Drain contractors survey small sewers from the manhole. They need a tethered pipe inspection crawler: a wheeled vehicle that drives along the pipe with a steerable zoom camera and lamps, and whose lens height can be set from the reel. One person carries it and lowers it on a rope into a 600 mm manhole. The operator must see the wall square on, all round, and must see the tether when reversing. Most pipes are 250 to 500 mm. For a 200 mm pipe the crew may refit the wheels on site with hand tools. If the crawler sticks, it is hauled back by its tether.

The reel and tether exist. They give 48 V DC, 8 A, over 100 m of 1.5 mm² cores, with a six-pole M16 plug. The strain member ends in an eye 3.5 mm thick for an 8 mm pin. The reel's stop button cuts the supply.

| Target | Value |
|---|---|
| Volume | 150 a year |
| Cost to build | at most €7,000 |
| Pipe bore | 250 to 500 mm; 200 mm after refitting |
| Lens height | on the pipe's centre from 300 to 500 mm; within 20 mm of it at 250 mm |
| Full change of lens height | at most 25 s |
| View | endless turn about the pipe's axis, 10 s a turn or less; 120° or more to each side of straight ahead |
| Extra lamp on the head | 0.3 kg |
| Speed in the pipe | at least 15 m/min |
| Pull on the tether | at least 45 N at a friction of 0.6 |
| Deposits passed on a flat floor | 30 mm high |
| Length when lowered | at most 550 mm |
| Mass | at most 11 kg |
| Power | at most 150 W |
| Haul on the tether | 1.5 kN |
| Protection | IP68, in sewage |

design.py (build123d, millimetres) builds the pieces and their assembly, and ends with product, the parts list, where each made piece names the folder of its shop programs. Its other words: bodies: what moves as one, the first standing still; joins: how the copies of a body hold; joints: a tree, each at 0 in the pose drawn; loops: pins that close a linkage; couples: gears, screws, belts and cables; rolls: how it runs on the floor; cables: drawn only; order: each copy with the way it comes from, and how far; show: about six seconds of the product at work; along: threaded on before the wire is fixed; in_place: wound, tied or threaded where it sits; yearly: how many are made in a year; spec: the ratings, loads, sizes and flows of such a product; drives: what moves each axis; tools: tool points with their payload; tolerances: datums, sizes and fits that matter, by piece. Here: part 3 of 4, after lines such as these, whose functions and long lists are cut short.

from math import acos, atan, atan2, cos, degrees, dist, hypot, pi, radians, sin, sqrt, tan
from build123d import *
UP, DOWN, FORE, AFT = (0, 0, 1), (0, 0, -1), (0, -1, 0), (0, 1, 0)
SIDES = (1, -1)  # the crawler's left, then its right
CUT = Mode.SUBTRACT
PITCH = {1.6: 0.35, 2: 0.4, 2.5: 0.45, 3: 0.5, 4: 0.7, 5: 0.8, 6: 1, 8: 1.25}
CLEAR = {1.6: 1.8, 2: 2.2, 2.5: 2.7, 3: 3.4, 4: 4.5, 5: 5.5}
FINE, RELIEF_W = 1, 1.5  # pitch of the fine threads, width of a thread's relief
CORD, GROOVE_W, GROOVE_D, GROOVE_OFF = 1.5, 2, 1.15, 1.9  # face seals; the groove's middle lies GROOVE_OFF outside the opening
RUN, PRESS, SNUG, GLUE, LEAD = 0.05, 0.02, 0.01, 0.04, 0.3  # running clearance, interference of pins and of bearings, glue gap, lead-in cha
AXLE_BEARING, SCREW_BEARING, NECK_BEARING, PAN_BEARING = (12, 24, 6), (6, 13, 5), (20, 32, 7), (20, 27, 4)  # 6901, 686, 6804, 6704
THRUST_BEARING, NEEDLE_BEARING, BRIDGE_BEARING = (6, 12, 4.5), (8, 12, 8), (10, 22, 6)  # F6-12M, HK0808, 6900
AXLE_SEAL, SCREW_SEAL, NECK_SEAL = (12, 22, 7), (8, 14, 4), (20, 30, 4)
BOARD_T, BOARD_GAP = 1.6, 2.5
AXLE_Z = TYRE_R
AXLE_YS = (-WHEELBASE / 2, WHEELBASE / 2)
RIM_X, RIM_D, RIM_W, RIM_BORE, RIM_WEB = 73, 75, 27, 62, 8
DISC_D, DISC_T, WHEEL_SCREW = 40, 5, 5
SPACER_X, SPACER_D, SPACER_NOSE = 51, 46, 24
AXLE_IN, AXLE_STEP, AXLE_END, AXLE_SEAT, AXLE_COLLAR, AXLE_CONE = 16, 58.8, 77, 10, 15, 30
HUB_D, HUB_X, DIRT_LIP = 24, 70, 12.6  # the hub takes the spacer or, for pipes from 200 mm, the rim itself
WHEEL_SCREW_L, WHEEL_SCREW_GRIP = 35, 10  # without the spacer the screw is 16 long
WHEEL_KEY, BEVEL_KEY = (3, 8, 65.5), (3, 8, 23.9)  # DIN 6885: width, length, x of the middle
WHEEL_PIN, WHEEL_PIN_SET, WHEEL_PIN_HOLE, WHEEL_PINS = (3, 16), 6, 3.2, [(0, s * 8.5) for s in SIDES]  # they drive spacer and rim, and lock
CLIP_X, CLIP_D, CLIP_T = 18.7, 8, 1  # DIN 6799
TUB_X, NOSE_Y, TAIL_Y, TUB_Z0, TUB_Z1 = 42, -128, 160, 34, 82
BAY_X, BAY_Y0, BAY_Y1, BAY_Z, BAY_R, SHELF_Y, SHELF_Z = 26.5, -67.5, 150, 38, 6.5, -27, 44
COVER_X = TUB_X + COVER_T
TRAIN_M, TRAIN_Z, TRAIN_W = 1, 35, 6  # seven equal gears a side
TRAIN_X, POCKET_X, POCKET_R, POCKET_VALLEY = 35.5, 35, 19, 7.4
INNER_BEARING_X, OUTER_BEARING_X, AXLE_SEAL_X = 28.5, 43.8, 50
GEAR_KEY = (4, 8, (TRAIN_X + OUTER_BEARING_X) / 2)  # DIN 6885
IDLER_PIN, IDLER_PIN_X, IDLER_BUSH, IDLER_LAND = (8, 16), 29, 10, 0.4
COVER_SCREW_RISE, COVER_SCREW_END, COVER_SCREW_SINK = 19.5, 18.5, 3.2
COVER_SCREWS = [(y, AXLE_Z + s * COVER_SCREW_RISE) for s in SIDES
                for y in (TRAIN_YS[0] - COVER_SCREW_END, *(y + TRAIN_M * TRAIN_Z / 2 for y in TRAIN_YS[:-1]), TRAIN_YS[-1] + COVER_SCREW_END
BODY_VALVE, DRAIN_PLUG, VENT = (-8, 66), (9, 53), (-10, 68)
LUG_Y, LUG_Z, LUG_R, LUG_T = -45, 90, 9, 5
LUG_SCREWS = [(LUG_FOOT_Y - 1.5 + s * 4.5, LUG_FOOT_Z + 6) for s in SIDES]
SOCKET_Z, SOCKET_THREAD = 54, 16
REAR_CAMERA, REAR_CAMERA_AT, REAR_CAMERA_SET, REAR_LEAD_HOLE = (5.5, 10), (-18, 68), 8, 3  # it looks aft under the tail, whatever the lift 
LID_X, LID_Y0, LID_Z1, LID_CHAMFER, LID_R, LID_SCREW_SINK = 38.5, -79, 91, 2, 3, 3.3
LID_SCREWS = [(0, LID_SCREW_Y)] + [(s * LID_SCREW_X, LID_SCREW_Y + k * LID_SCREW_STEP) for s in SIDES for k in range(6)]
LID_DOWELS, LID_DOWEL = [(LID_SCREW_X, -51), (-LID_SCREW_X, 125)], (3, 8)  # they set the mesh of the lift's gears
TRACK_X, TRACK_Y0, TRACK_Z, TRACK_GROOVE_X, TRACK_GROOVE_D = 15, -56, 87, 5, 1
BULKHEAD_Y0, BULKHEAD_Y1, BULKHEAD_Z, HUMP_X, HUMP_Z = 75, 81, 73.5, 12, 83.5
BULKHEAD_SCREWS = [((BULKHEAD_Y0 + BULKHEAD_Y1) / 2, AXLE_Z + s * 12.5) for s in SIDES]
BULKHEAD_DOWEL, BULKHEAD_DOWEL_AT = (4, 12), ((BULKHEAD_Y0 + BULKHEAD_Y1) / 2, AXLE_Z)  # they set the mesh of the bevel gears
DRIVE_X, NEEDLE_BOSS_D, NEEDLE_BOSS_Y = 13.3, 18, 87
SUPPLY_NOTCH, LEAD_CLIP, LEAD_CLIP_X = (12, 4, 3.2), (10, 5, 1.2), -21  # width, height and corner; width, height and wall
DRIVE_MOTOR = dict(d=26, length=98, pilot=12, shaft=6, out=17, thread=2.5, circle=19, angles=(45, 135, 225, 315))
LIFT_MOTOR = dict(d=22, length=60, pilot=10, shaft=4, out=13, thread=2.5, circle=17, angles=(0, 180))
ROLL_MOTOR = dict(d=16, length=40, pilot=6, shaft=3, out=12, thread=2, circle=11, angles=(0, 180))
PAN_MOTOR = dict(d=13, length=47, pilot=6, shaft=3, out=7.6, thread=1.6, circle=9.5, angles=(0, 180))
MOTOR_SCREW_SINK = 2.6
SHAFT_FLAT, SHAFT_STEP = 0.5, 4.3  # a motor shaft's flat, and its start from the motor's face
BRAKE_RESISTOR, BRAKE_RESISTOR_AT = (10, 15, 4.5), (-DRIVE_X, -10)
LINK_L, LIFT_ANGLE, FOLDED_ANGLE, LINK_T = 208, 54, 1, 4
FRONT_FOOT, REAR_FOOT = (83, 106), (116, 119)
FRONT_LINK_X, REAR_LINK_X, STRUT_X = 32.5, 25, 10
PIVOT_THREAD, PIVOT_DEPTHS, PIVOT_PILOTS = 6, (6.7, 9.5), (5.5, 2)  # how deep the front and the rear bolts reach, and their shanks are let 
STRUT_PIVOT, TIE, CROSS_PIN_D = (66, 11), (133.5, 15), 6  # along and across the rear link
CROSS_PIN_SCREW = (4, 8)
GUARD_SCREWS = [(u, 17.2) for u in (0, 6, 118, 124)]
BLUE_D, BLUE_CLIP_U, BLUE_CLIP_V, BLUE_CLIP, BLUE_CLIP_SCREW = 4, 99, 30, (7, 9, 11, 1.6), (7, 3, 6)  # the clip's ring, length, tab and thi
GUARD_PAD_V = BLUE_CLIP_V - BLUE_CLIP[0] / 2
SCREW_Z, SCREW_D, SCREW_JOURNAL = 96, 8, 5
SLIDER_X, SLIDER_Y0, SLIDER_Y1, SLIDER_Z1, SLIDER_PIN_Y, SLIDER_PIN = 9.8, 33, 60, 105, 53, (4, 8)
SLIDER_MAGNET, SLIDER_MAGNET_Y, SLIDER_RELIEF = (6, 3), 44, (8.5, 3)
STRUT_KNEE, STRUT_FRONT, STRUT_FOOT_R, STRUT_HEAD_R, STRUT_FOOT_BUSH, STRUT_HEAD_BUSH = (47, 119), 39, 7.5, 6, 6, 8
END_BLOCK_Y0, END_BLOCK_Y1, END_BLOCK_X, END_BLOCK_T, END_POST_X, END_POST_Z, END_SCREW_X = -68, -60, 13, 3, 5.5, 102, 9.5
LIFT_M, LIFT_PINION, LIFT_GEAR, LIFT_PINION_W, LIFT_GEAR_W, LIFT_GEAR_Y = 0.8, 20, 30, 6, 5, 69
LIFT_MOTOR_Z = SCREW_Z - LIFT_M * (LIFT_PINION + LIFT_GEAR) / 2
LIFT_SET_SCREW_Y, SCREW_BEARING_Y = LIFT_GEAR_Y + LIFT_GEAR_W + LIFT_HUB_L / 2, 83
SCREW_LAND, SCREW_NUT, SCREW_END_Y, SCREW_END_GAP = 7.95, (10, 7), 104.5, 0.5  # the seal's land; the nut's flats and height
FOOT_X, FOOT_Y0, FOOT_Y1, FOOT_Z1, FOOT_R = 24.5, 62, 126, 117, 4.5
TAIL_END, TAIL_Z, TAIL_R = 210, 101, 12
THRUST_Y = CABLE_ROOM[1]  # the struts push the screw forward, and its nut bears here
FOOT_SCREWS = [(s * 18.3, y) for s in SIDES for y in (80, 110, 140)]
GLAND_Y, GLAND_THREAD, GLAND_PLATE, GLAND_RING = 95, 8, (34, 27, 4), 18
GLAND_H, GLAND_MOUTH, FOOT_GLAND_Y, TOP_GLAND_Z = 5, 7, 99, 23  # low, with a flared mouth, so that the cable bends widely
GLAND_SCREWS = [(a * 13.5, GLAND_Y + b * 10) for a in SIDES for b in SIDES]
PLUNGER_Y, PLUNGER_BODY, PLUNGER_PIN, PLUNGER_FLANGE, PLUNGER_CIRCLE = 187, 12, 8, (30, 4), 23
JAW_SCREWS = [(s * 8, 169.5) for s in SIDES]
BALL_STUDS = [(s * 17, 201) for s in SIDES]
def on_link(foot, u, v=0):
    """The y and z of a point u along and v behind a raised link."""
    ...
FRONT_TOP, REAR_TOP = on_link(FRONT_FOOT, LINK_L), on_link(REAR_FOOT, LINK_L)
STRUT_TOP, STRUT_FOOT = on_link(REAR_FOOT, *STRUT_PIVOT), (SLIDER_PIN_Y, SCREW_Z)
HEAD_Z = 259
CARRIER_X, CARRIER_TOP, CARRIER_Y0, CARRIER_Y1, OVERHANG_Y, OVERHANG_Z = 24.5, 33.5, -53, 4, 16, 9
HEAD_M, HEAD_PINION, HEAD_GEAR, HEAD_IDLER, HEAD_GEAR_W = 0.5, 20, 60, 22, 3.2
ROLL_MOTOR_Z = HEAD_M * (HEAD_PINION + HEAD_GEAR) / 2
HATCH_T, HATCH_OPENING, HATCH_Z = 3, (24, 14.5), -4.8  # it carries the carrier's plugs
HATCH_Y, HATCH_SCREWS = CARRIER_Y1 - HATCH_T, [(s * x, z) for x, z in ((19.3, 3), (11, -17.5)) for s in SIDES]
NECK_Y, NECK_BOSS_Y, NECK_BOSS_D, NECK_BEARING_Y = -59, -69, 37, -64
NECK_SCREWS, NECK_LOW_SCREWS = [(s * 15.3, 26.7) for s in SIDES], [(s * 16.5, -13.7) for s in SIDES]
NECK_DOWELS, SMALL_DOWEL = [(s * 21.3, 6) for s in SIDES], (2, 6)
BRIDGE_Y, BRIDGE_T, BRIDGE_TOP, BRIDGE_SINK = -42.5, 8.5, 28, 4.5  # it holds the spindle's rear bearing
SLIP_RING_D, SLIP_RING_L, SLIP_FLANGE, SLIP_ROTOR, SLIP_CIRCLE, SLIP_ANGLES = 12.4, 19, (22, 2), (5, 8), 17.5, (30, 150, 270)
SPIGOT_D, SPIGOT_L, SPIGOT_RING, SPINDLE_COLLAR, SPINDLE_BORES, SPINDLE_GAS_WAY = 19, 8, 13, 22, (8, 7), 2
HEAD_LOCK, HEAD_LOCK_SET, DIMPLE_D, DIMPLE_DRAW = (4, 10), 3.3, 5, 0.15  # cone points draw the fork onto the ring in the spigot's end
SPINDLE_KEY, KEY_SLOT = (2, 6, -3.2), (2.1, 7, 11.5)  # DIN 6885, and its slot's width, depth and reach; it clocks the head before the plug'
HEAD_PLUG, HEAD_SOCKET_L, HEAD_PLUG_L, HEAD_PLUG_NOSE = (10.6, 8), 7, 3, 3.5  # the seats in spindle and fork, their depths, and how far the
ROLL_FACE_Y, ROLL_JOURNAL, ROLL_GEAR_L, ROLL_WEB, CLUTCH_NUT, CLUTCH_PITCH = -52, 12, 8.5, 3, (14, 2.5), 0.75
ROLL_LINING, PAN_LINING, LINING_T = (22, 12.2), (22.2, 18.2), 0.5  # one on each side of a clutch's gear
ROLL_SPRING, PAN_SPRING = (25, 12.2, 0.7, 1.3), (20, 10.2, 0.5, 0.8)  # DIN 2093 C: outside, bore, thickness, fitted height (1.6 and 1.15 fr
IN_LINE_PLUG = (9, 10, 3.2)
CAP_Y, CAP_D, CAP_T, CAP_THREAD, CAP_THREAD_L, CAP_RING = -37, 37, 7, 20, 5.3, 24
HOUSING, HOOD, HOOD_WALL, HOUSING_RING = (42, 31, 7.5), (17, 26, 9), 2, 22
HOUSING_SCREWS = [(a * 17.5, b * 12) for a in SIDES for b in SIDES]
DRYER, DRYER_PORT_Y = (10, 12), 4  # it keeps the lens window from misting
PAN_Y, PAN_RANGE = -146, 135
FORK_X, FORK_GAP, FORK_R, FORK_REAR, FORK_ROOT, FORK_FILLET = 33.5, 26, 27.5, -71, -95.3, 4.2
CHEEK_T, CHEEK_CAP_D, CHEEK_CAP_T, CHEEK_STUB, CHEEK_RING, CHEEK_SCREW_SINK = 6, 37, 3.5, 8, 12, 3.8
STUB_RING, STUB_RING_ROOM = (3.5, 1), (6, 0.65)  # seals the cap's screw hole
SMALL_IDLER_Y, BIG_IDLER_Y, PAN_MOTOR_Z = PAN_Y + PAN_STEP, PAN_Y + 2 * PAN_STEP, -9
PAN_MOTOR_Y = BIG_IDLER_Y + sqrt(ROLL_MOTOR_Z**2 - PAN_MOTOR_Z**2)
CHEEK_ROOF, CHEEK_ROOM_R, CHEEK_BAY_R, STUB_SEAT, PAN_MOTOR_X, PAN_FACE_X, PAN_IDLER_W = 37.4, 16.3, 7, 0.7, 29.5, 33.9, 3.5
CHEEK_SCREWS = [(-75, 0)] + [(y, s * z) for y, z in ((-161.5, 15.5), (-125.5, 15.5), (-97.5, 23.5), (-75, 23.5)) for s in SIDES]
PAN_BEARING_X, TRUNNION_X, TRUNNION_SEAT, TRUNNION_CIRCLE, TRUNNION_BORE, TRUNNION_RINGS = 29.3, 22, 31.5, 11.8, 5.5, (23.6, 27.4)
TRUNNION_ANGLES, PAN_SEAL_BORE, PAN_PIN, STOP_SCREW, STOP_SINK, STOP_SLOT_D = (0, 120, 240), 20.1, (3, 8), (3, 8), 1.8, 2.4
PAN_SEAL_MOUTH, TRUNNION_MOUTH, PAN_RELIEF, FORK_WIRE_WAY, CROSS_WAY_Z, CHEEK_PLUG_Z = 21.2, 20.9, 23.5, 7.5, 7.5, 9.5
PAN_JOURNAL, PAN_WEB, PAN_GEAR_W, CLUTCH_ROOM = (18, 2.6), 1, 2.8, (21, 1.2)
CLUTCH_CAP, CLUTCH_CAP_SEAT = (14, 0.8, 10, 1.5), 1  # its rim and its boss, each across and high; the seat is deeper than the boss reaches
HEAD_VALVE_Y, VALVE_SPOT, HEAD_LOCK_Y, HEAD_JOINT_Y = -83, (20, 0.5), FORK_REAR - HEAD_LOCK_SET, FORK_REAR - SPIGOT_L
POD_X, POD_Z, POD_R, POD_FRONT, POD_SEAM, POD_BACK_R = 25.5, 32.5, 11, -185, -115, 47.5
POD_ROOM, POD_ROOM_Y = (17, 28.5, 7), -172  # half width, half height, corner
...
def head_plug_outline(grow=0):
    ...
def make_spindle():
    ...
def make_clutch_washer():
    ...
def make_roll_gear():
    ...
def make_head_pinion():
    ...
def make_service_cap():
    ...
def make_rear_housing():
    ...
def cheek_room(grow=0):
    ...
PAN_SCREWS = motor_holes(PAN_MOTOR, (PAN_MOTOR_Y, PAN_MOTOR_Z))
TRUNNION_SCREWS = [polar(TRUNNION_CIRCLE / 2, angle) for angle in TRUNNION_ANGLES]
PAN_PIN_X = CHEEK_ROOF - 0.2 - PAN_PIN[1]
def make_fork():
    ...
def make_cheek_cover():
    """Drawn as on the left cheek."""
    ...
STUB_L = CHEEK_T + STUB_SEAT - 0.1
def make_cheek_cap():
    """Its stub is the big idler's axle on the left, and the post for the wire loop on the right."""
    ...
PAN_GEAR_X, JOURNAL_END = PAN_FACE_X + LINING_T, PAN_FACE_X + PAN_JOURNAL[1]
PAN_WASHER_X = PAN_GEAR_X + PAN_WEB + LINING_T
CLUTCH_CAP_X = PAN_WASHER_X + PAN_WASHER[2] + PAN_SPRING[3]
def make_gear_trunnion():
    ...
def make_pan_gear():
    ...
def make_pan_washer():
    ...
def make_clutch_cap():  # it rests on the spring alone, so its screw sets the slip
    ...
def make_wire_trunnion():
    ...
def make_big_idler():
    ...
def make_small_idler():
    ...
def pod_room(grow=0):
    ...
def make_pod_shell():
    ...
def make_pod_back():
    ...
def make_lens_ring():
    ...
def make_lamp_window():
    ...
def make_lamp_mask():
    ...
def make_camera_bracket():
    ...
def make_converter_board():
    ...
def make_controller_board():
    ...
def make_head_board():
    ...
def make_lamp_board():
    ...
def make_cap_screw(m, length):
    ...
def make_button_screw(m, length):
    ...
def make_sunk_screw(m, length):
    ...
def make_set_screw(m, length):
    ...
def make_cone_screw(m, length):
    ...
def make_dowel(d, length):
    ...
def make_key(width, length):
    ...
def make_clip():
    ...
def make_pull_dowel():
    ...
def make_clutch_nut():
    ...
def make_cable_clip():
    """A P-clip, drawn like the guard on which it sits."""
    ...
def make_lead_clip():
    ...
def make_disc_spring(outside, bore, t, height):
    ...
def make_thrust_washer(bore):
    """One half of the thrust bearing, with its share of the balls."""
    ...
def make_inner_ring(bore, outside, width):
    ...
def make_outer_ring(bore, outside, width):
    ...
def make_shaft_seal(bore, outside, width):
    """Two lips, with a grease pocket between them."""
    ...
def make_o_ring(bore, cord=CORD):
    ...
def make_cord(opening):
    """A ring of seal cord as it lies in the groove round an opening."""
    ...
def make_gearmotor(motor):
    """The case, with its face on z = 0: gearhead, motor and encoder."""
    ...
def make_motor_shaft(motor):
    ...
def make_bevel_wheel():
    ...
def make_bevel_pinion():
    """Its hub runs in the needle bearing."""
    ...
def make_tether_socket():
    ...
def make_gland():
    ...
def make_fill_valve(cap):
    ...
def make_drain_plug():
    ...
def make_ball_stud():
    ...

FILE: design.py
def make_plunger():
    pin, body, (flange, t), seat_z, tip = PLUNGER_PIN / 2, (PLUNGER_BODY - RUN) / 2, PLUNGER_FLANGE, TRACK_Z - TAIL_Z, JAW_Z - TAIL_Z
    with BuildPart() as plunger:
        turned((0, tip), (pin - 0.5, tip), (pin, tip + 0.5), (pin, seat_z), (body, seat_z), (body, 0), (flange / 2, 0), (flange / 2, t - 1), (flange / 2 - 1, t), (6, t), (6, 8), (0, 8))
        holes([(x, y - PLUNGER_Y, t) for x, y in PLUNGER_SCREWS], UP, CLEAR[2.5], t)
    return plunger.part


def make_plunger_knob():
    with BuildPart() as knob:
        turned((0, 8), (6, 8), (9, 12), (9, 21), (8, 22), (0, 22))
    return knob.part


def make_screw_nut():
    flats, height = SCREW_NUT
    with BuildPart() as nut:
        upright(hexagon(flats), 0, 5.2)
        turned((0, 5.2), (4.7, 5.2), (4.7, height - 0.7), (4, height), (0, height))
        holes([(0, 0, height)], UP, SCREW_BEARING[0], height)
    return nut.part


def head_connector(length):
    """The body of plug or socket, behind z = 0."""
    upright(head_plug_outline(-GLUE), -length, 0)
    upright(rounded(-1, 1, HEAD_PLUG[1] / 2 - 1, HEAD_PLUG[1] / 2), -length, 0, CUT)  # gas way


def make_head_plug():
    with BuildPart() as plug:
        head_connector(HEAD_PLUG_L)
        upright(head_plug_outline(-1.6), 0, HEAD_PLUG_NOSE)
        chamfer(plug.edges().group_by(Axis.Z)[-1], 0.5)
    return plug.part


def make_head_socket():
    with BuildPart() as socket:
        head_connector(HEAD_SOCKET_L)
        upright(head_plug_outline(-1.5), -HEAD_PLUG_NOSE - 0.3, 0, CUT)
    return socket.part


def make_in_line_plug():
    """A keyed socket and plug, along x."""
    length, width, height = IN_LINE_PLUG
    with BuildPart() as plug:
        upright(rounded(-length / 2, length / 2, -width / 2, width / 2), 0, height)
        for s in SIDES:
            upright(rounded(0, length / 2, s * width / 2, s * (width / 2 - 0.8)), height / 2, height, CUT)
    return plug.part


def make_brake_resistor():
    w, l, t = BRAKE_RESISTOR
    with BuildPart() as resistor:
        upright(rounded(-w / 2, w / 2, -l / 2, l / 2), 0, t)
        upright(rounded(-w / 2, w / 2, l / 2 - 6, l / 2), 1.3, t, CUT)
        holes([(0, l / 2 - 3, t)], UP, 3.7, t)
    return resistor.part


def make_potting():
    """Resin round a lamp's two wires, which keeps a cracked pane from flooding the pod."""
    depth = POD_ROOM_Y - LAMP_BOARD_Y
    with BuildPart() as resin:
        upright(discs(LAMP_WIRE_WAY), -depth, 0)
        holes([(s * LAMP_WIRE_X, 0, 0) for s in SIDES], UP, 0.8, depth)
    return resin.part


def make_heat_pad():
    w, l, t = HEAT_PAD
    with BuildPart() as pad:
        upright(rounded(-w / 2, w / 2, -l / 2, l / 2), -t / 2, t / 2)
    return pad.part


def make_slip_ring():
    """The stator; z = 0 is the face of its flange."""
    flange, t = SLIP_FLANGE
    with BuildPart() as stator:
        upright(discs(flange), 0, t)
        upright(discs(SLIP_RING_D), t, t + SLIP_RING_L)
        holes([(0, 0, 0)], DOWN, SLIP_ROTOR[0] + RUN, SLIP_RING_L)
        holes(on_z(t, [(x, -z) for x, z in SLIP_SCREWS]), UP, CLEAR[2], t)
    return stator.part


def make_slip_rotor():
    d, out = SLIP_ROTOR
    with BuildPart() as rotor:
        upright(discs(d), -out, SLIP_RING_L - 0.1)
    return rotor.part


def make_camera():
    with BuildPart() as camera:
        along(rounded(-CAMERA_X, CAMERA_X, -CAMERA_Z, CAMERA_Z, 1.5), CAMERA_Y0, CAMERA_Y1)
        along(discs(BARREL_D), CAMERA_Y0 - BARREL_L, CAMERA_Y0)
        for step, d in enumerate((23, 19, 15), 1):
            holes([(0, CAMERA_Y0 - BARREL_L, 0)], FORE, d, step)
        holes(on_z(-CAMERA_Z, CAMERA_FEET), DOWN, 2, 5)
        holes(on_z(CAMERA_Z, HEAD_BOARD_SCREWS), UP, 2, 5)
    return camera.part


def make_led():
    with BuildPart() as led:
        upright(rounded(-1.7, 1.7, -1.7, 1.7), 0, 0.7)
        turned((0, 0.7), (1.6, 0.7), (0, 1.9, -1.7))
    return led.part


def make_plug(series, poles):
    """A socket with its keyed plug in it."""
    pitch, more, depth, height = SERIES[series]
    half = (pitch * (poles - 1) + more) / 2
    with BuildPart() as plug:
        upright(rounded(-half, half, -depth / 2, depth / 2), 0, height)
        for s in SIDES:
            upright(rounded(s * half, s * (half - 0.8), -depth / 2, 1.5 - depth / 2), height / 2, height, CUT)
    return plug.part


def make_disc(d, length):
    with BuildPart() as disc:
        upright(discs(d), 0, length)
    return disc.part


# ---- Places
WHEELS = [(s, y) for s in SIDES for y in AXLE_YS]  # left front, left rear, right front, right rear
HEAD = Pos(0, 0, HEAD_Z)
ON_CONVERTER, ON_CONTROLLER = Pos(0, CONVERTER_Y, CONVERTER_Z), Pos(0, CONTROLLER_Y, CONTROLLER_Z) * Rot(0, 180, 0)
ON_HEAD_BOARD = HEAD * Pos(0, HEAD_BOARD_Y, HEAD_BOARD_Z)
CARRIER_PLUG_Y, CARRIER_PLUG_XS = HATCH_Y - IN_LINE_PLUG[1] / 2, (-3, 3)
CONVERTER_PLUGS, CONTROLLER_PLUGS, HEAD_PLUGS = list(SOCKETS)[:2], list(SOCKETS)[2:10], list(SOCKETS)[10:]


def socket_place(name):
    _, _, x, y, turn = SOCKETS[name]
    return (ON_CONVERTER if name in CONVERTER_PLUGS else ON_CONTROLLER if name in CONTROLLER_PLUGS else ON_HEAD_BOARD) * Pos(x, y, BOARD_T) * Rot(0, 0, turn)


def plugs(kind):
    return [socket_place(name) * make_plug(*SOCKETS[name][:2]) for name in sorted(SOCKETS) if name.startswith(kind)]


def on_axles(x, which=WHEELS, out=1):
    return [at((s * x, y, AXLE_Z), side(s * out)) for s, y in which]


def both_sides(x, spots):
    return [at(mouth, side(s)) for s in SIDES for mouth in on_x(s * x, spots)]


def facing(mouths, way):
    return [at(mouth, way) for mouth in mouths]


def link_place(x, foot):
    return at((x, *foot), side(1)) * Rot(0, 0, -LIFT_ANGLE)


def lamp_panes(y, t):
    """A pane for each corner; those of the other hand are turned over."""
    return [at((0, y + t * (a * b > 0), 0), (0, -a * b, 0), side(a)) for a, b in ((1, 1), (-1, 1), (-1, -1), (1, -1))]


def keyed(d, key):
    return Pos(d / 2 - keyway_depth(key[0]), 0, key[2])


SMALL_PHASE = meshed((PAN_Y, 0), HEAD_GEAR, 0, (SMALL_IDLER_Y, 0), HEAD_IDLER)
BIG_PHASE = meshed((SMALL_IDLER_Y, 0), HEAD_IDLER, SMALL_PHASE, (BIG_IDLER_Y, 0), HEAD_GEAR)
PAN_PHASE = meshed((BIG_IDLER_Y, 0), HEAD_GEAR, BIG_PHASE, (PAN_MOTOR_Y, PAN_MOTOR_Z), HEAD_PINION)

if __name__ == "__main__":
    axle, axle_gear, idler, spacer, rim, tyre, disc = make_axle(), make_axle_gear(), make_idler(), make_wheel_spacer(), make_rim(), make_tyre(), make_hub_disc()
    bevel_wheel, bevel_pinion, side_cord, cheek_cord = make_bevel_wheel(), make_bevel_pinion(), make_cord(gear_pocket), make_cord(cheek_room)
    front_link, rear_link, strut, cross_pin = make_front_link(), make_rear_link(), make_strut(), make_cross_pin()
    front_pivot, rear_pivot, sleeve = make_front_pivot(), make_rear_pivot(), make_pivot_sleeve()
    cheek_cover, cheek_cap, pinion, window, mask, lamp = make_cheek_cover(), make_cheek_cap(), make_head_pinion(), make_lamp_window(), make_lamp_mask(), make_lamp_board()
    cap = {size: make_cap_screw(*size) for size in ((1.6, 4), (2, 4), (2, 6), (2, 8), (2.5, 6), (2.5, 8), (2.5, 10), (2.5, 14), (3, 8), (3, 10), (3, 12))}
    button = {size: make_button_screw(*size) for size in ((2.5, 8), (2.5, 12), (3, 10), CROSS_PIN_SCREW, BLUE_CLIP_SCREW[1:])}
    sunk = {size: make_sunk_screw(*size) for size in ((2.5, 8), (3, 8), (3, 14), (4, 12), (4, 16), (WHEEL_SCREW, WHEEL_SCREW_L))}
    hub, lug, board_spacer, small_dowel, radial_ring = make_wheel_hub(), make_rope_lug(), tube(5, 2.7, BOARD_GAP), make_dowel(*SMALL_DOWEL), make_o_ring(17)
    in_line_plug, potting, gland, stud, led = make_in_line_plug(), make_potting(), make_gland(), make_ball_stud(), make_led()

    rear_wheels, idlers, lie = WHEELS[1::2], [(s, y) for s in SIDES for y, _ in IDLERS], GROOVE_D - CORD / 2
    axle_bearings = on_axles(INNER_BEARING_X) + on_axles(OUTER_BEARING_X)
    drives = [at((s * DRIVE_X, BULKHEAD_Y0, AXLE_Z), AFT, UP) for s in SIDES]
    apexes = [at((s * DRIVE_X, AXLE_YS[1], AXLE_Z), AFT, UP) for s in SIDES]
    lift_motor, on_screw = at((0, BULKHEAD_Y1, LIFT_MOTOR_Z), FORE), lambda y: at((0, y, SCREW_Z), AFT, DOWN)
    on_roll = lambda y, z=0: HEAD * at((0, y, z), AFT)
    roll_motor, pan_motor = HEAD * at((0, BRIDGE_BACK, ROLL_MOTOR_Z), FORE), HEAD * at((PAN_MOTOR_X, PAN_MOTOR_Y, PAN_MOTOR_Z), side(1))
    lift_shaft, roll_shaft, pan_shaft = lift_motor * Rot(0, 0, 90 + 180 / LIFT_PINION), roll_motor * Rot(0, 0, 180 / HEAD_PINION), pan_motor * Rot(0, 0, PAN_PHASE)
    pan_bearings, on_pan = [HEAD * place for place in both_sides(PAN_BEARING_X, [(PAN_Y, 0)])], lambda x: HEAD * at((x, PAN_Y, 0), side(1))
    pivots = lambda foot, top: both_sides(FOOT_X, [foot]) + both_sides(CARRIER_X, [top])
    cross_pins = [on_link(REAR_FOOT, *spot) for spot in (STRUT_PIVOT, TIE)]
    lamps = [HEAD * at((0, LAMP_BOARD_Y, 0), FORE) * Pos(*polar(LAMP_R, angle)) * Rot(0, 0, angle + 90) for angle in LAMP_ANGLES]

    assembly = Compound(children=[
        Pos(0, 0, 0) * make_tub(),  # Tub-1
        Pos(0, 0, 0) * make_left_cover(),  # Left cover-1
        Pos(0, 0, 0) * make_right_cover(),  # Right cover-1
        *[at((s * (TUB_X - lie), 0, 0), side(1)) * side_cord for s in SIDES],  # Cover seal
        *[place * cap[3, 10] for place in both_sides(COVER_X - COVER_SCREW_SINK, COVER_SCREWS)],  # Cover screw
        Pos(0, 0, 0) * make_lid(),  # Lid-1
        Pos(0, 0, TUB_Z1 - lie) * make_cord(bay),  # Lid seal-1
        *[place * cap[3, 12] for place in facing(on_z(LID_Z1 - LID_SCREW_SINK, LID_SCREWS), UP)],  # Lid screw
        *[Pos(spot) * make_dowel(*LID_DOWEL) for spot in on_z(TUB_Z1 - LID_DOWEL[1] / 2, LID_DOWELS)],  # Lid dowel
        at((COVER_X, *BODY_VALVE), side(1)) * make_fill_valve(15),  # Body valve-1
        at((COVER_X, *DRAIN_PLUG), side(1)) * make_drain_plug(),  # Drain plug-1
        *[at((x, LUG_Y, LUG_Z), side(1)) * lug for x in (COVER_X, -COVER_X - LUG_T)],  # Rope lug
        *[place * button[3, 10] for place in both_sides(COVER_X + LUG_T, LUG_SCREWS)],  # Lug screw
        *[place * stud for place in both_sides(COVER_X + LUG_T, [(LUG_Y, LUG_Z)]) + facing(on_z(TAIL_Z, BALL_STUDS), UP)],  # Ball stud
        at((0, TAIL_Y, SOCKET_Z), AFT) * make_tether_socket(),  # Tether socket-1
        at(*on_y(TAIL_Y - REAR_CAMERA_SET, [REAR_CAMERA_AT]), AFT) * make_disc(*REAR_CAMERA),  # Rear camera-1

        *[place * axle for place in on_axles(0)],  # Axle
        *[place * make_inner_ring(*AXLE_BEARING) for place in axle_bearings],  # Axle bearing inner ring
        *[place * make_outer_ring(*AXLE_BEARING) for place in axle_bearings],  # Axle bearing outer ring
        *[place * make_shaft_seal(*AXLE_SEAL) for place in on_axles(AXLE_SEAL_X)],  # Axle seal
        *[place * axle_gear for place in on_axles(TRAIN_X)],  # Axle gear
        *[place * keyed(AXLE_BEARING[0], GEAR_KEY) * make_key(*GEAR_KEY[:2]) for place in on_axles(0)],  # Gear key
        *[place * idler for place in on_axles(TRAIN_X, idlers)],  # Idler
        *[place * tube(IDLER_BUSH + PRESS, IDLER_PIN[0] + RUN, TRAIN_W) for place in on_axles(TRAIN_X, idlers)],  # Idler bush
        *[place * make_dowel(*IDLER_PIN) for place in on_axles(IDLER_PIN_X, idlers)],  # Idler pin
        *[place * bevel_wheel for place in on_axles(DRIVE_X, rear_wheels, -1)],  # Bevel wheel
        *[place * keyed(AXLE_SEAT, BEVEL_KEY) * make_key(*BEVEL_KEY[:2]) for place in on_axles(0, rear_wheels)],  # Bevel key
        *[at((s * CLIP_X, y, AXLE_Z), side(s), DOWN) * make_clip() for s, y in rear_wheels],  # Bevel clip
        *[place * hub for place in on_axles(AXLE_STEP)],  # Wheel hub
        *[place * Pos(*spot) * make_dowel(*WHEEL_PIN) for place in on_axles(HUB_X - WHEEL_PIN_SET) for spot in WHEEL_PINS],  # Hub pin
        *[place * spacer for place in on_axles(SPACER_X)],  # Wheel spacer
        *[place * keyed(AXLE_SEAT, WHEEL_KEY) * make_key(*WHEEL_KEY[:2]) for place in on_axles(0)],  # Wheel key
        *[place * Pos(*spot) * make_dowel(*WHEEL_PIN) for place in on_axles(RIM_X + RIM_W - RIM_WEB - WHEEL_PIN_SET) for spot in WHEEL_PINS],  # Wheel pin
        *[place * rim for place in on_axles(RIM_X)],  # Rim
        *[place * tyre for place in on_axles(RIM_X)],  # Tyre
        *[place * disc for place in on_axles(RIM_X + RIM_W)],  # Hub disc
        *[place * sunk[WHEEL_SCREW, WHEEL_SCREW_L] for place in on_axles(RIM_X + RIM_W + DISC_T)],  # Wheel screw

        Pos(0, 0, 0) * make_bulkhead(),  # Bulkhead-1
        Pos(LEAD_CLIP_X, BULKHEAD_Y0, BULKHEAD_Z) * make_lead_clip(),  # Lead clip-1
        *[place * cap[3, 12] for place in both_sides(POCKET_X - LID_SCREW_SINK, BULKHEAD_SCREWS)],  # Bulkhead screw
        *[place * make_pull_dowel() for place in both_sides(POCKET_X - BULKHEAD_DOWEL[1], [BULKHEAD_DOWEL_AT])],  # Bulkhead dowel
        *[place * make_gearmotor(DRIVE_MOTOR) for place in drives],  # Drive motor
        *[place * make_motor_shaft(DRIVE_MOTOR) for place in drives],  # Drive motor shaft
        *[place * cap[2.5, 8] for place in facing(on_y(BULKHEAD_Y1 - MOTOR_SCREW_SINK, DRIVE_SCREWS), AFT)],  # Drive motor screw
        *[place * bevel_pinion for place in apexes],  # Bevel pinion

        *[place * tube(NEEDLE_BEARING[1] + PRESS + SNUG, NEEDLE_BEARING[0] + PRESS, NEEDLE_BEARING[2]) for place in facing(on_y(NEEDLE_BOSS_Y, DRIVES), FORE)],  # Needle bearing
        lift_motor * make_gearmotor(LIFT_MOTOR),  # Lift motor-1
        lift_shaft * make_motor_shaft(LIFT_MOTOR),  # Lift motor shaft-1
        *[place * cap[2.5, 8] for place in facing(on_y(BULKHEAD_Y0 + MOTOR_SCREW_SINK, LIFT_SCREWS), FORE)],  # Lift motor screw
        lift_shaft * Pos(0, 0, LIFT_MOTOR["out"] - LIFT_PINION_W) * make_lift_pinion(),  # Lift pinion-1

        ON_CONVERTER * make_converter_board(),  # Converter board-1
        ON_CONTROLLER * make_controller_board(),  # Controller board-1
        Pos(*BRAKE_RESISTOR_AT, BAY_Z) * make_brake_resistor(),  # Brake resistor-1
        *[Pos(0, y, z + BOARD_GAP / 2) * make_heat_pad() for y, z in zip(HEAT_PAD_YS, (SHELF_Z, CONTROLLER_Z))],  # Heat pad
        *[Pos(spot) * board_spacer for spot in on_z(SHELF_Z, CONVERTER_SCREWS) + on_z(CONTROLLER_Z, CONTROLLER_SCREWS)],  # Board spacer
        *[place * cap[2.5, 8] for place in facing(on_z(CONVERTER_Z + BOARD_T, CONVERTER_SCREWS), UP) + facing(on_z(CONTROLLER_Z - BOARD_T, CONTROLLER_SCREWS), DOWN)],  # Board screw

        Pos(0, 0, 0) * make_foot_block(),  # Foot block-1
        Pos(0, 0, TRACK_Z - lie) * make_cord(foot_opening),  # Foot seal-1
        *[place * sunk[4, 12] for place in facing(on_z(TUB_Z1, FOOT_SCREWS), DOWN)],  # Foot screw
        Pos(0, GLAND_Y, FOOT_Z1) * make_gland_plate(),  # Gland plate-1
        Pos(0, GLAND_Y, FOOT_Z1 - lie) * make_o_ring(GLAND_RING),  # Gland plate ring-1
        *[place * button[2.5, 8] for place in facing(on_z(FOOT_Z1 + GLAND_PLATE[2], GLAND_SCREWS), UP)],  # Gland plate screw
        *[place * gland for place in (Pos(0, FOOT_GLAND_Y, FOOT_Z1 + GLAND_PLATE[2]), on_roll(OVERHANG_Y, TOP_GLAND_Z))],  # Gland
        Pos(0, PLUNGER_Y, TAIL_Z) * make_plunger(),  # Tow plunger-1
        Pos(0, PLUNGER_Y, TAIL_Z) * make_plunger_knob(),  # Tow plunger knob-1
        *[place * button[2.5, 8] for place in facing(on_z(TAIL_Z + PLUNGER_FLANGE[1], PLUNGER_SCREWS), UP)],  # Plunger screw
        Pos(0, 0, 0) * make_tow_jaw(),  # Tow jaw-1
        *[place * sunk[4, 16] for place in facing(on_z(JAW_Z, JAW_SCREWS), DOWN)],  # Jaw screw
        on_screw(END_BLOCK_Y0) * make_lead_screw(),  # Lead screw-1
        on_screw(LIFT_GEAR_Y) * make_screw_gear(),  # Screw gear-1
        at((0, LIFT_SET_SCREW_Y, SCREW_Z - SCREW_BEARING[0] / 2 + SHAFT_FLAT - 4), DOWN) * make_set_screw(3, 4),  # Gear set screw-1
        on_screw(SCREW_BEARING_Y) * make_inner_ring(*SCREW_BEARING),  # Screw bearing inner ring-1
        on_screw(SCREW_BEARING_Y) * make_outer_ring(*SCREW_BEARING),  # Screw bearing outer ring-1
        on_screw(THRUST_Y) * make_thrust_washer(THRUST_BEARING[0] + 0.2),  # Thrust bearing housing washer-1
        on_screw(THRUST_Y + THRUST_BEARING[2] / 2) * make_thrust_washer(THRUST_BEARING[0]),  # Thrust bearing shaft washer-1
        on_screw(SCREW_NUT_Y) * make_screw_nut(),  # Screw nut-1
        at((0, FOOT_Y0 + LEAD + SCREW_SEAL[2], SCREW_Z), FORE) * make_shaft_seal(*SCREW_SEAL),  # Screw seal-1
        Pos(0, 0, 0) * make_end_block(),  # End block-1
        *[place * button[2.5, 8] for place in facing(on_z(LID_Z1 + END_BLOCK_T, END_SCREWS), UP)],  # End block screw
        Pos(0, 0, 0) * make_slider(),  # Slider-1
        Pos(0, SLIDER_MAGNET_Y, TRACK_Z + RUN + 0.2) * make_disc(*SLIDER_MAGNET),  # Slider magnet-1
        *[place * make_dowel(*SLIDER_PIN) for place in both_sides(SLIDER_X - SLIDER_PIN[1] / 2, [STRUT_FOOT])],  # Slider pin
        *[at((x, *STRUT_FOOT), side(1)) * strut for x in (STRUT_X, -STRUT_X - LINK_T)],  # Strut
        *[place * tube(STRUT_HEAD_BUSH + PRESS + SNUG, CROSS_PIN_D, LINK_T) for place in both_sides(STRUT_X, [STRUT_TOP])],  # Strut head bush
        *[place * tube(STRUT_FOOT_BUSH + PRESS + SNUG, SLIDER_PIN[0] + RUN, LINK_T) for place in both_sides(STRUT_X, [STRUT_FOOT])],  # Strut foot bush
        at((-STRUT_X, *STRUT_KNEE), side(1)) * make_strut_spacer(),  # Strut spacer-1
        *[place * button[3, 10] for place in both_sides(STRUT_X + LINK_T, [STRUT_KNEE])],  # Strut screw
        *[link_place(x, REAR_FOOT) * rear_link for x in (REAR_LINK_X, -REAR_LINK_X - LINK_T)],  # Rear link
        *[link_place(x, FRONT_FOOT) * front_link for x in (FRONT_LINK_X, -FRONT_LINK_X - LINK_T)],  # Front link
        *[place * cross_pin for place in facing(on_x(-CROSS_PIN_L / 2, cross_pins), side(1))],  # Cross pin
        *[place * button[CROSS_PIN_SCREW] for place in both_sides(CROSS_PIN_L / 2, cross_pins)],  # Cross pin screw
        link_place(0, REAR_FOOT) * make_cable_guard(),  # Cable guard-1
        *[place * button[2.5, 8] for place in both_sides(REAR_LINK_X + LINK_T, [on_link(REAR_FOOT, *spot) for spot in GUARD_SCREWS])],  # Guard screw
        link_place(0, REAR_FOOT) * make_cable_clip(),  # Cable clip-1
        link_place(0, REAR_FOOT) * at((-BLUE_CLIP_U, GUARD_PAD_V + BLUE_CLIP[3], BLUE_CLIP_SCREW[0]), AFT) * button[BLUE_CLIP_SCREW[1:]],  # Cable clip screw-1
        *[place * Pos(0, 0, -PIVOT_PILOTS[1]) * rear_pivot for place in pivots(REAR_FOOT, REAR_TOP)],  # Rear pivot
        *[place * Pos(0, 0, SLEEVE_FLOOR) * front_pivot for place in pivots(FRONT_FOOT, FRONT_TOP)],  # Front pivot
        *[place * sleeve for place in pivots(FRONT_FOOT, FRONT_TOP)],  # Pivot sleeve

        HEAD * make_carrier(),  # Carrier-1
        HEAD * make_neck_plate(),  # Neck plate-1
        HEAD * at((0, CARRIER_Y0 + lie, 0), FORE) * make_cord(roll_room),  # Carrier seal-1
        *[HEAD * place * cap[3, 8] for place in facing(on_y(NECK_Y + 3.3, NECK_SCREWS), FORE)],  # Neck screw
        *[HEAD * place * cap[2.5, 8] for place in facing(on_y(NECK_Y + 2.7, NECK_LOW_SCREWS), FORE)],  # Low neck screw
        *[HEAD * place * small_dowel for place in facing(on_y(CARRIER_Y0 - 3, NECK_DOWELS) + on_y(POD_SEAM - 3, POD_DOWELS), AFT)],  # Dowel
        HEAD * Pos(0, CAP_Y, CARRIER_TOP) * make_service_cap(),  # Service cap-1
        HEAD * Pos(0, CAP_Y, CARRIER_TOP - lie) * make_o_ring(CAP_RING),  # Service cap ring-1
        HEAD * Pos(0, 0, CARRIER_TOP) * make_rear_housing(),  # Rear housing-1
        HEAD * Pos(0, 0, CARRIER_TOP - lie) * make_o_ring(HOUSING_RING),  # Rear housing ring-1
        *[HEAD * place * button[2.5, 12] for place in facing(on_z(CARRIER_TOP + HOUSING[2], HOUSING_SCREWS), UP)],  # Rear housing screw
        HEAD * at((0, 0, CARRIER_TOP + HOUSING[2] + HOOD[2] - HOOD_WALL), DOWN) * make_disc(*DRYER),  # Dryer-1
        HEAD * make_carrier_hatch(),  # Carrier hatch-1
        HEAD * at((0, HATCH_Y + lie, 0), FORE) * make_cord(hatch_opening),  # Hatch seal-1
        *[HEAD * place * sunk[2.5, 8] for place in facing(on_y(CARRIER_Y1, HATCH_SCREWS), AFT)],  # Hatch screw
        *[HEAD * at((x - IN_LINE_PLUG[2] / 2, CARRIER_PLUG_Y, HATCH_Z), side(1), UP) * in_line_plug for x in CARRIER_PLUG_XS],  # Carrier plug
        on_roll(NECK_BEARING_Y) * make_inner_ring(*NECK_BEARING),  # Neck bearing inner ring-1
        on_roll(NECK_BEARING_Y) * make_outer_ring(*NECK_BEARING),  # Neck bearing outer ring-1
        on_roll(BRIDGE_Y) * make_inner_ring(*BRIDGE_BEARING),  # Bridge bearing inner ring-1
        on_roll(BRIDGE_Y) * make_outer_ring(*BRIDGE_BEARING),  # Bridge bearing outer ring-1
        HEAD * at((0, NECK_BOSS_Y + NECK_SEAL[2], 0), FORE) * make_shaft_seal(*NECK_SEAL),  # Neck seal-1
        on_roll(FORK_REAR) * make_spindle(),  # Spindle-1
        on_roll(HEAD_JOINT_Y + lie) * make_o_ring(SPIGOT_RING),  # Spindle ring-1
        on_roll(FORK_REAR) * keyed(SPIGOT_D, SPINDLE_KEY) * make_key(*SPINDLE_KEY[:2]),  # Spindle key-1
        HEAD * at((0, HEAD_JOINT_Y, 0), FORE) * make_head_socket(),  # Head socket-1
        HEAD * at((0, HEAD_JOINT_Y, 0), AFT, side(-1)) * make_head_plug(),  # Head plug-1
        *[HEAD * at((0, HEAD_LOCK_Y, way[2] * ((SPIGOT_D - DIMPLE_D) / 2 + DIMPLE_DRAW + HEAD_LOCK[1])), way) * make_cone_screw(*HEAD_LOCK) for way in (UP, DOWN)],  # Head set screw
        on_roll(ROLL_GEAR_Y) * make_roll_gear(),  # Roll gear-1
        *[on_roll(y) * tube(*ROLL_LINING, LINING_T) for y in (ROLL_FACE_Y, ROLL_GEAR_Y + ROLL_WEB)],  # Roll lining
        on_roll(CLUTCH_NUT_Y - ROLL_SPRING[3]) * make_disc_spring(*ROLL_SPRING),  # Roll clutch spring-1
        on_roll(ROLL_WASHER_Y) * make_clutch_washer(),  # Clutch washer-1
        on_roll(CLUTCH_NUT_Y) * make_clutch_nut(),  # Clutch nut-1
        HEAD * make_motor_bridge(),  # Motor bridge-1
        roll_motor * make_gearmotor(ROLL_MOTOR),  # Roll motor-1
        roll_shaft * make_motor_shaft(ROLL_MOTOR),  # Roll motor shaft-1
        *[HEAD * place * cap[2, 8] for place in facing(on_y(BRIDGE_Y + BRIDGE_SINK, ROLL_SCREWS), FORE)],  # Roll motor screw
        roll_shaft * Pos(0, 0, ROLL_MOTOR["out"] - HEAD_GEAR_W) * pinion,  # Head pinion-1
        on_roll(BRIDGE_BACK) * make_slip_ring(),  # Slip ring stator-1
        on_roll(BRIDGE_BACK) * make_slip_rotor(),  # Slip ring rotor-1
        on_roll(FORK_REAR + SPINDLE_L - 4.5) * tube(SPINDLE_BORES[1] + 0.2, SLIP_ROTOR[0] - 0.1, 4.5),  # Rotor grommet-1
        *[HEAD * place * cap[2, 4] for place in facing(on_y(BRIDGE_BACK + SLIP_FLANGE[1], SLIP_SCREWS), AFT)],  # Slip ring screw

        HEAD * make_fork(),  # Fork-1
        HEAD * Pos(0, HEAD_VALVE_Y, FORK_R - VALVE_SPOT[1]) * make_fill_valve(7),  # Head valve-1
        *[HEAD * Rot(0, turn, 0) * cheek_cover for turn in (0, 180)],  # Cheek cover
        *[HEAD * place * cheek_cord for place in both_sides(FORK_X - lie, [(0, 0)])],  # Cheek seal
        *[HEAD * place * cap[2.5, 6] for place in both_sides(FORK_X + CHEEK_T - CHEEK_SCREW_SINK, CHEEK_SCREWS)],  # Cheek screw
        *[HEAD * place * cheek_cap for place in both_sides(FORK_X + CHEEK_T, [(BIG_IDLER_Y, 0)])],  # Cheek cap
        *[HEAD * place * make_o_ring(CHEEK_RING) for place in both_sides(FORK_X + CHEEK_T - lie, [(BIG_IDLER_Y, 0)])],  # Cheek cap ring
        *[HEAD * place * make_o_ring(*STUB_RING) for place in both_sides(FORK_X + CHEEK_T - STUB_L + STUB_RING_ROOM[1] - STUB_RING[1] / 2, [(BIG_IDLER_Y, 0)])],  # Stub ring
        *[HEAD * place * sunk[3, 14] for place in both_sides(FORK_X + CHEEK_T + CHEEK_CAP_T, [(BIG_IDLER_Y, 0)])],  # Cheek cap screw
        pan_motor * make_gearmotor(PAN_MOTOR),  # Pan motor-1
        pan_shaft * make_motor_shaft(PAN_MOTOR),  # Pan motor shaft-1
        *[HEAD * place * cap[1.6, 4] for place in facing(on_x(FORK_X - 2, PAN_SCREWS), side(1))],  # Pan motor screw
        pan_shaft * Pos(0, 0, PAN_MOTOR["out"] - HEAD_GEAR_W) * pinion,  # Head pinion-2
        HEAD * at((FORK_X + 0.2, BIG_IDLER_Y, 0), side(1)) * Rot(0, 0, BIG_PHASE) * make_big_idler(),  # Big idler-1
        HEAD * at((FORK_X + 0.2, SMALL_IDLER_Y, 0), side(1)) * Rot(0, 0, SMALL_PHASE) * make_small_idler(),  # Small idler-1
        HEAD * at((PAN_PIN_X, SMALL_IDLER_Y, 0), side(1)) * make_dowel(*PAN_PIN),  # Small idler pin-1
        HEAD * at((STOP_SINK - FORK_X, SMALL_IDLER_Y, 0), side(-1)) * cap[STOP_SCREW],  # Stop screw-1
        *[HEAD * at((-FORK_X, BIG_IDLER_Y, s * CHEEK_PLUG_Z), side(-1)) * in_line_plug for s in SIDES],  # Cheek plug
        *[place * make_inner_ring(*PAN_BEARING) for place in pan_bearings],  # Pan bearing inner ring
        *[place * make_outer_ring(*PAN_BEARING) for place in pan_bearings],  # Pan bearing outer ring
        on_pan(0) * make_gear_trunnion(),  # Gear trunnion-1
        on_pan(PAN_GEAR_X) * make_pan_gear(),  # Pan gear-1
        *[on_pan(x) * tube(*PAN_LINING, LINING_T) for x in (PAN_FACE_X, PAN_GEAR_X + PAN_WEB)],  # Pan lining
        on_pan(PAN_WASHER_X) * make_pan_washer(),  # Pan washer-1
        on_pan(CLUTCH_CAP_X - PAN_SPRING[3]) * make_disc_spring(*PAN_SPRING),  # Pan clutch spring-1
        on_pan(CLUTCH_CAP_X) * make_clutch_cap(),  # Clutch cap-1
        on_pan(CLUTCH_CAP_X + CLUTCH_CAP[1]) * sunk[3, 8],  # Clutch screw-1
        HEAD * at((0, PAN_Y, 0), side(-1)) * make_wire_trunnion(),  # Wire trunnion-1
        HEAD * at((-POD_ROOM[0], PAN_Y, 0), side(-1)) * tube(TRUNNION_BORE + 2 * PRESS, 4.5, 17),  # Wire sleeve-1
        *[HEAD * at((s * x, PAN_Y, 0), side(s)) * radial_ring for s in SIDES for x in TRUNNION_RINGS],  # Trunnion ring
        *[HEAD * place * cap[2.5, 14] for place in both_sides(TRUNNION_SEAT, [(PAN_Y + y, z) for y, z in TRUNNION_SCREWS])],  # Trunnion screw

        HEAD * make_pod_shell(),  # Pod shell-1
        HEAD * make_pod_back(),  # Pod back-1
        HEAD * at((0, POD_SEAM - lie, 0), FORE) * make_cord(pod_room),  # Pod seal-1
        *[HEAD * place * cap[2.5, 10] for place in facing(on_y(POD_SEAM + POD_SCREW_GRIP, POD_SCREWS), AFT)],  # Pod screw
        HEAD * at((0, POD_FACE - 0.1, 0), FORE) * make_lens_ring(),  # Lens ring-1
        HEAD * at((0, WINDOW_SEAT, 0), FORE) * make_disc(WINDOW_D, WINDOW_T),  # Lens window-1
        on_roll(WINDOW_SEAT + lie) * make_o_ring(WINDOW_RING),  # Window ring-1
        *[place * lamp for place in lamps],  # Lamp board
        *[place * Pos(s * LED_STEP / 2, 0, LAMP_BOARD_T) * led for place in lamps for s in SIDES],  # Lamp LED
        *[place * Pos(0, LAMP_WIRE_Y) * potting for place in lamps],  # Lamp potting
        *[HEAD * place * mask for place in lamp_panes(POD_FRONT + LAMP_T, MASK_T)],  # Lamp mask
        *[HEAD * place * window for place in lamp_panes(POD_FRONT, LAMP_T)],  # Lamp window
        HEAD * make_camera(),  # Zoom camera-1
        HEAD * make_camera_bracket(),  # Camera bracket-1
        *[HEAD * place * cap[2, 6] for place in facing(on_z(-CAMERA_Z - BRACKET_T, CAMERA_FEET), DOWN)],  # Camera screw
        *[HEAD * place * cap[2.5, 6] for place in facing(on_y(POD_SEAM - BRACKET_T, BRACKET_SCREWS), FORE)],  # Bracket screw
        ON_HEAD_BOARD * make_head_board(),  # Head board-1
        *[HEAD * Pos(spot) * tube(4, CLEAR[2], BOARD_GAP) for spot in on_z(CAMERA_Z, HEAD_BOARD_SCREWS)],  # Head board spacer
        *[HEAD * place * cap[2, 8] for place in facing(on_z(HEAD_BOARD_Z + BOARD_T, HEAD_BOARD_SCREWS), UP)],  # Head board screw
        *plugs("Supply"),  # Supply plug
        *plugs("Power"),  # Power plug
        *plugs("Motor"),  # Motor plug
        *plugs("Brake"),  # Brake plug
        *plugs("Loom"),  # Loom plug
        *plugs("Pigtail"),  # Pigtail plug
        *plugs("Lift"),  # Lift plug
        *plugs("Signal"),  # Signal plug
        *plugs("Camera"),  # Camera plug
        *plugs("Lamp"),  # Lamp plug
    ])

# ---- The product
def copies(name, *numbers):
    return [f"{name}-{n}" for n in numbers]


def first(name, count, start=1):
    return copies(name, *range(start, start + count))


def ones(*names):
    return [name + "-1" for name in names]


def thread(male, d, start, end, pitch=None):
    return {"male": male, "d": d, "pitch": pitch or PITCH[d], "from": list(start), "to": list(end)}


def made(name, material, finish, *threads, **more):
    return {name: {"folder": name.lower().replace(" ", "_"), "material": material, "finish": finish, **({"threads": list(threads)} if threads else {}), **more}}


def bought(spec, *names, **more):
    return {name: {"bought": spec, **more} for name in names}


def screws(spec, *names):
    return bought(spec, *names, finish="stainless steel")


def seals(spec, *names):
    return bought(spec, *names, material="rubber NBR", finish="black rubber")


def gearmotor(spec, name, motor, grams):
    mounts = [thread(False, motor["thread"], (x, y, 0), (x, y, -6)) for x, y in motor_holes(motor)]
    return bought(spec, name, finish="steel", grams=grams, threads=mounts) | bought(spec, name + " shaft", finish="steel")


def put(names, way, travel):
    return {"put": names, "from": list(way), "travel": travel}


def each(names, way, travel):
    return [put([name], way, travel) for name in names]


def group(name, base, *steps):
    return {"group": name, "steps": [{"put": [base]}, *steps]}


def rings(kind, *numbers):
    return copies(f"{kind} bearing inner ring", *numbers) + copies(f"{kind} bearing outer ring", *numbers)


def hinge(name, on, moves, point, axis=side(1), **more):
    return {"name": name, "type": "hinge", "on": on, "moves": moves, "at": list(point), "axis": list(axis), **more}


def mesh(follows, drive, ratio, follower, driver):
    return {"follows": follows, "drive": drive, "ratio": ratio, "between": [follower, driver]}


def cable(d, finish, *through):
    return {"d": d, "finish": finish, "through": [[body, list(point), list(way)] for body, point, way in through]}


def laid(d, finish, *corners):
    """A lead in the body: straight from corner to corner, and bent round each at over three diameters."""
    points, r = [Vector(corner) for corner in corners], 3.2 * d
    through = [(points[0], points[1] - points[0])]
    for a, b, c in zip(points, points[1:], points[2:]):
        into, out = (b - a).normalized(), (c - b).normalized()
        angle, inward = into.get_angle(out), (out - into * into.dot(out)).normalized()
        start, steps = b - into * r * tan(radians(angle / 2)), 1 + int(angle / 31)
        for ahead, aside in (polar(1, angle * k / steps) for k in range(steps + 1)):
            through.append((start + into * r * aside + inward * r * (1 - ahead), into * ahead + inward * aside))
    through.append((points[-1], points[-1] - points[-2]))
    kept = [step for step, after in zip(through, through[1:]) if (after[0] - step[0]).length > 0.05] + through[-1:]
    return cable(d, finish, *[("chassis", point, way.normalized()) for point, way in kept])


def lead(name, shift=0):
    """Where the wires leave a plug."""
    series = SOCKETS[name][0]
    _, _, depth, height = SERIES[series]
    return tuple((socket_place(name) * (Pos(shift, -depth / 2, height / 2) if series == "GH" else Pos(shift, 0, height))).position)


def into_plug(name, run, shift=0):
    """The last corner of a lead, and its end."""
    end = Vector(lead(name, shift))
    return end + (socket_place(name) * Pos(Vector(FORE if SOCKETS[name][0] == "GH" else UP) * run)).position - socket_place(name).position, end


def through_clip(x):
    """Over the right bevel wheel and through the clip on the bulkhead, which keeps all slack away from the gears."""
    z = BULKHEAD_Z + LEAD_CLIP[1] / 2
    return (x, 118, z + 2), (x, 95, z + 2), (x, BULKHEAD_Y1 + 3, z), (x, BULKHEAD_Y0 - 3, z)


def supply_core(pole):
    """Along the floor, under bulkhead and motors, and over into the plug."""
    x, floor, rise = -pole, BAY_Z + 1, SHELF_Y + 2.4
    corner, end = into_plug("Supply plug-1", 5, pole)
    return laid(1.5, "red plastic" if pole < 0 else "black plastic", (x * 0.7, TAIL_Y - 12, SOCKET_Z - 2), (x * 0.7, 140, SOCKET_Z - 2), (x, 120, floor), (x, rise, floor), (x, rise, corner.Z), corner, end)


def wheel_lead(s, y, z):
    """Across the front bay to the plug on the other side."""
    corner, end = into_plug(f"Motor plug-{1 + (s < 0)}", 8.4, -5.3 * s)
    back = BULKHEAD_Y0 - DRIVE_MOTOR["length"]
    return laid(2.5, "black plastic", (s * DRIVE_X, back, AXLE_Z), (s * DRIVE_X, back - 5, AXLE_Z), (s * DRIVE_X, y, z), (-s * 24.7, y, z), (-s * 24.7, corner.Y, corner.Z), corner, end)


def in_head(x, y, z):
    return x, y, HEAD_Z + z


ALUMINIUM, STAINLESS, PLATE, BRASS, GEAR_STEEL = "aluminium 6061-T6", "stainless steel 303", "stainless steel 304", "brass C360", "alloy steel 42CrMo4"
PIN_STEEL = "stainless steel 420"
SILVER, BLACK, BRIGHT = "aluminium", "#1b1b1d paint", "stainless steel"
HANDS = {1: "left", -1: "right"}
FRONT_THREAD, REAR_THREAD = (thread(True, PIVOT_THREAD, (0, 0, -RELIEF_W), (0, 0, -length)) for _, length in (FRONT_BOLT, REAR_BOLT))
STUD_THREAD = thread(True, 5, (0, 0, 0), (0, 0, -5))


def pivot_threads(spots):
    return [thread(False, PIVOT_THREAD, (s * (FOOT_X - start), y, z), (s * (FOOT_X - depth - 1.6), y, z))
            for s in SIDES for (y, z), start, depth in zip(spots, (0, PIVOT_PILOTS[1] + RELIEF_W), PIVOT_DEPTHS)]


def wheel_body(n):
    parts = [f"{name}-{n}" for name in ("Axle", "Axle gear", "Gear key", "Wheel hub", "Wheel spacer", "Wheel key", "Rim", "Tyre", "Hub disc", "Wheel screw")]
    bevels = [f"Bevel {name}-{n // 2}" for name in ("wheel", "key", "clip")] if n % 2 == 0 else []
    return parts + bevels + first("Hub pin", 2, 2 * n - 1) + first("Wheel pin", 2, 2 * n - 1) + copies("Axle bearing inner ring", n, n + 4)


def train(s):
    """The joints and gears of one side, from the driven rear axle to the front one."""
    hand, k = HANDS[s], s < 0
    return [(f"{hand} wheels", f"Axle gear-{2 + 2 * k}"), *[(f"{hand} idler {n}", f"Idler-{n + 5 * k}") for n in range(5, 0, -1)], (f"{hand} front wheel", f"Axle gear-{1 + 2 * k}")]


def axle_group(n):
    """Built on the bench: each bearing is pressed on by its inner ring, with the axle's other end on the anvil."""
    s = WHEELS[n - 1][0]
    return group(f"axle {n}", f"Axle-{n}", put(rings("Axle", n), side(-s), 25), put([f"Gear key-{n}"], AFT, 10), put([f"Axle gear-{n}"], side(s), 50), put(rings("Axle", n + 4), side(s), 40))


def axle_steps(s):
    k, out = s < 0, side(s)
    pair, n = (1 + 2 * k, 2 + 2 * k), 1 + k
    return [put(first("Idler pin", 5, 1 + 5 * k), out, 20), *[step for a in pair for step in (axle_group(a), put([f"@axle {a}"], out, 35))],
            {"put": copies("Bevel key", n), "path": [[0, 2.5, 0], [-4 * s, 0, 0], [0, 0, 40]]},
            {"put": copies("Bevel wheel", n), "path": [[-12.5 * s, 0, 0], [0, 0, 50]]}, put(copies("Bevel clip", n), UP, 40)]


def cover_steps(s):
    k, out, name = s < 0, side(s), HANDS[s] + " cover"
    steps = [put(copies("Bulkhead dowel", 1 + k), out, 25), put(first("Bulkhead screw", 2, 1 + 2 * k), out, 25)]
    for n in range(1 + 5 * k, 6 + 5 * k):
        steps += [group(f"idler {n}", f"Idler-{n}", put([f"Idler bush-{n}"], out, 10)), put([f"@idler {n}"], out, 15)]
    return steps + [put(copies("Cover seal", 1 + k), out, 70),
                    group(name, name.capitalize() + "-1", put(first("Axle seal", 2, 1 + 2 * k), side(-s), 20)),
                    put(["@" + name], out, 65), put(first("Cover screw", len(COVER_SCREWS), 1 + len(COVER_SCREWS) * k), out, 20),
                    put(copies("Rope lug", 1 + k), out, 10), put(first("Lug screw", 2, 1 + 2 * k) + copies("Ball stud", 1 + k), out, 15)]


ROLL_CLUTCH = ["Roll lining-1", "Roll gear-1", "Roll lining-2", *ones("Clutch washer", "Roll clutch spring", "Clutch nut")]
PAN_CLUTCH = ["Pan lining-1", "Pan gear-1", "Pan lining-2", *ones("Pan washer", "Pan clutch spring", "Clutch cap", "Clutch screw")]


def cheek_steps(s):
    k, out, name = s < 0, side(s), "Wire trunnion" if s < 0 else "Gear trunnion"
    inside = ones("Wire sleeve", "Stop screw") + first("Cheek plug", 2) if k else [*PAN_CLUTCH, *ones("Small idler", "Big idler")]
    return [group(name.lower(), name + "-1", put(rings("Pan", 1 + k), side(-s), 15), *each(copies("Trunnion ring", 2 + 2 * k, 1 + 2 * k), side(-s), 10)),
            put(["@" + name.lower()], out, 20), put(first("Trunnion screw", 3, 1 + 3 * k), out, 25),
            *each(inside, out, 20), *each([f"Cheek seal-{1 + k}", f"Cheek cover-{1 + k}"], out, 10),
            put(first("Cheek screw", len(CHEEK_SCREWS), 1 + len(CHEEK_SCREWS) * k), out, 15),
            *each([f"{name}-{1 + k}" for name in ("Stub ring", "Cheek cap ring", "Cheek cap", "Cheek cap screw")], out, 20)]


def wheel_steps(n):
    out = side(WHEELS[n - 1][0])
    return [put([f"Wheel key-{n}"], AFT, 10), group(f"hub {n}", f"Wheel hub-{n}", put(first("Hub pin", 2, 2 * n - 1), out, 10)), put([f"@hub {n}"], out, 25),
            group(f"spacer {n}", f"Wheel spacer-{n}", put(first("Wheel pin", 2, 2 * n - 1), out, 10)),
            put([f"@spacer {n}"], out, 35), group(f"wheel {n}", f"Rim-{n}", put([f"Tyre-{n}"], out, 35)),
            put([f"@wheel {n}"], out, 35), put([f"Hub disc-{n}"], out, 10), put([f"Wheel screw-{n}"], out, 40)]


def motor_parts(name, n=1):
    return [f"{name} motor-{n}", f"{name} motor shaft-{n}"]


CHEEK_WIRE_X = -FORK_X - IN_LINE_PLUG[2] / 2


def to_cheek_plug(z, way_z):
    """From a bore in the fork's base into the right cheek; z is the plug's side of the cap's stub."""
    return [("fork", in_head(-30, PAN_MOTOR_Y, way_z), side(-1)), ("fork", in_head(CHEEK_WIRE_X - 0.5, PAN_MOTOR_Y - 6, 8.5 * z), FORE),
            ("fork", in_head(CHEEK_WIRE_X, BIG_IDLER_Y + IN_LINE_PLUG[0] / 2, CHEEK_PLUG_Z * z), FORE)]


POD_WIRE_X = -(POD_ROOM[0] + CAMERA_X) / 2


def through_trunnion(plug_z, y, z):
    """From a cheek plug through the trunnion, where it lies at y and z, to the camera's side."""
    x, r = -CHEEK_ROOF + 1.6, 5
    return [("fork", in_head(CHEEK_WIRE_X, BIG_IDLER_Y - IN_LINE_PLUG[0] / 2, plug_z), FORE), ("fork", in_head(x, SMALL_IDLER_Y, 2 * z), FORE),
            ("fork", in_head(x, PAN_Y + r + y, z), FORE), ("pod", in_head(x + r, PAN_Y + y, z), side(1)), ("pod", in_head(POD_WIRE_X - r, PAN_Y + y, z), side(1)),
            ("pod", in_head(POD_WIRE_X, PAN_Y + r + y, z), AFT)]
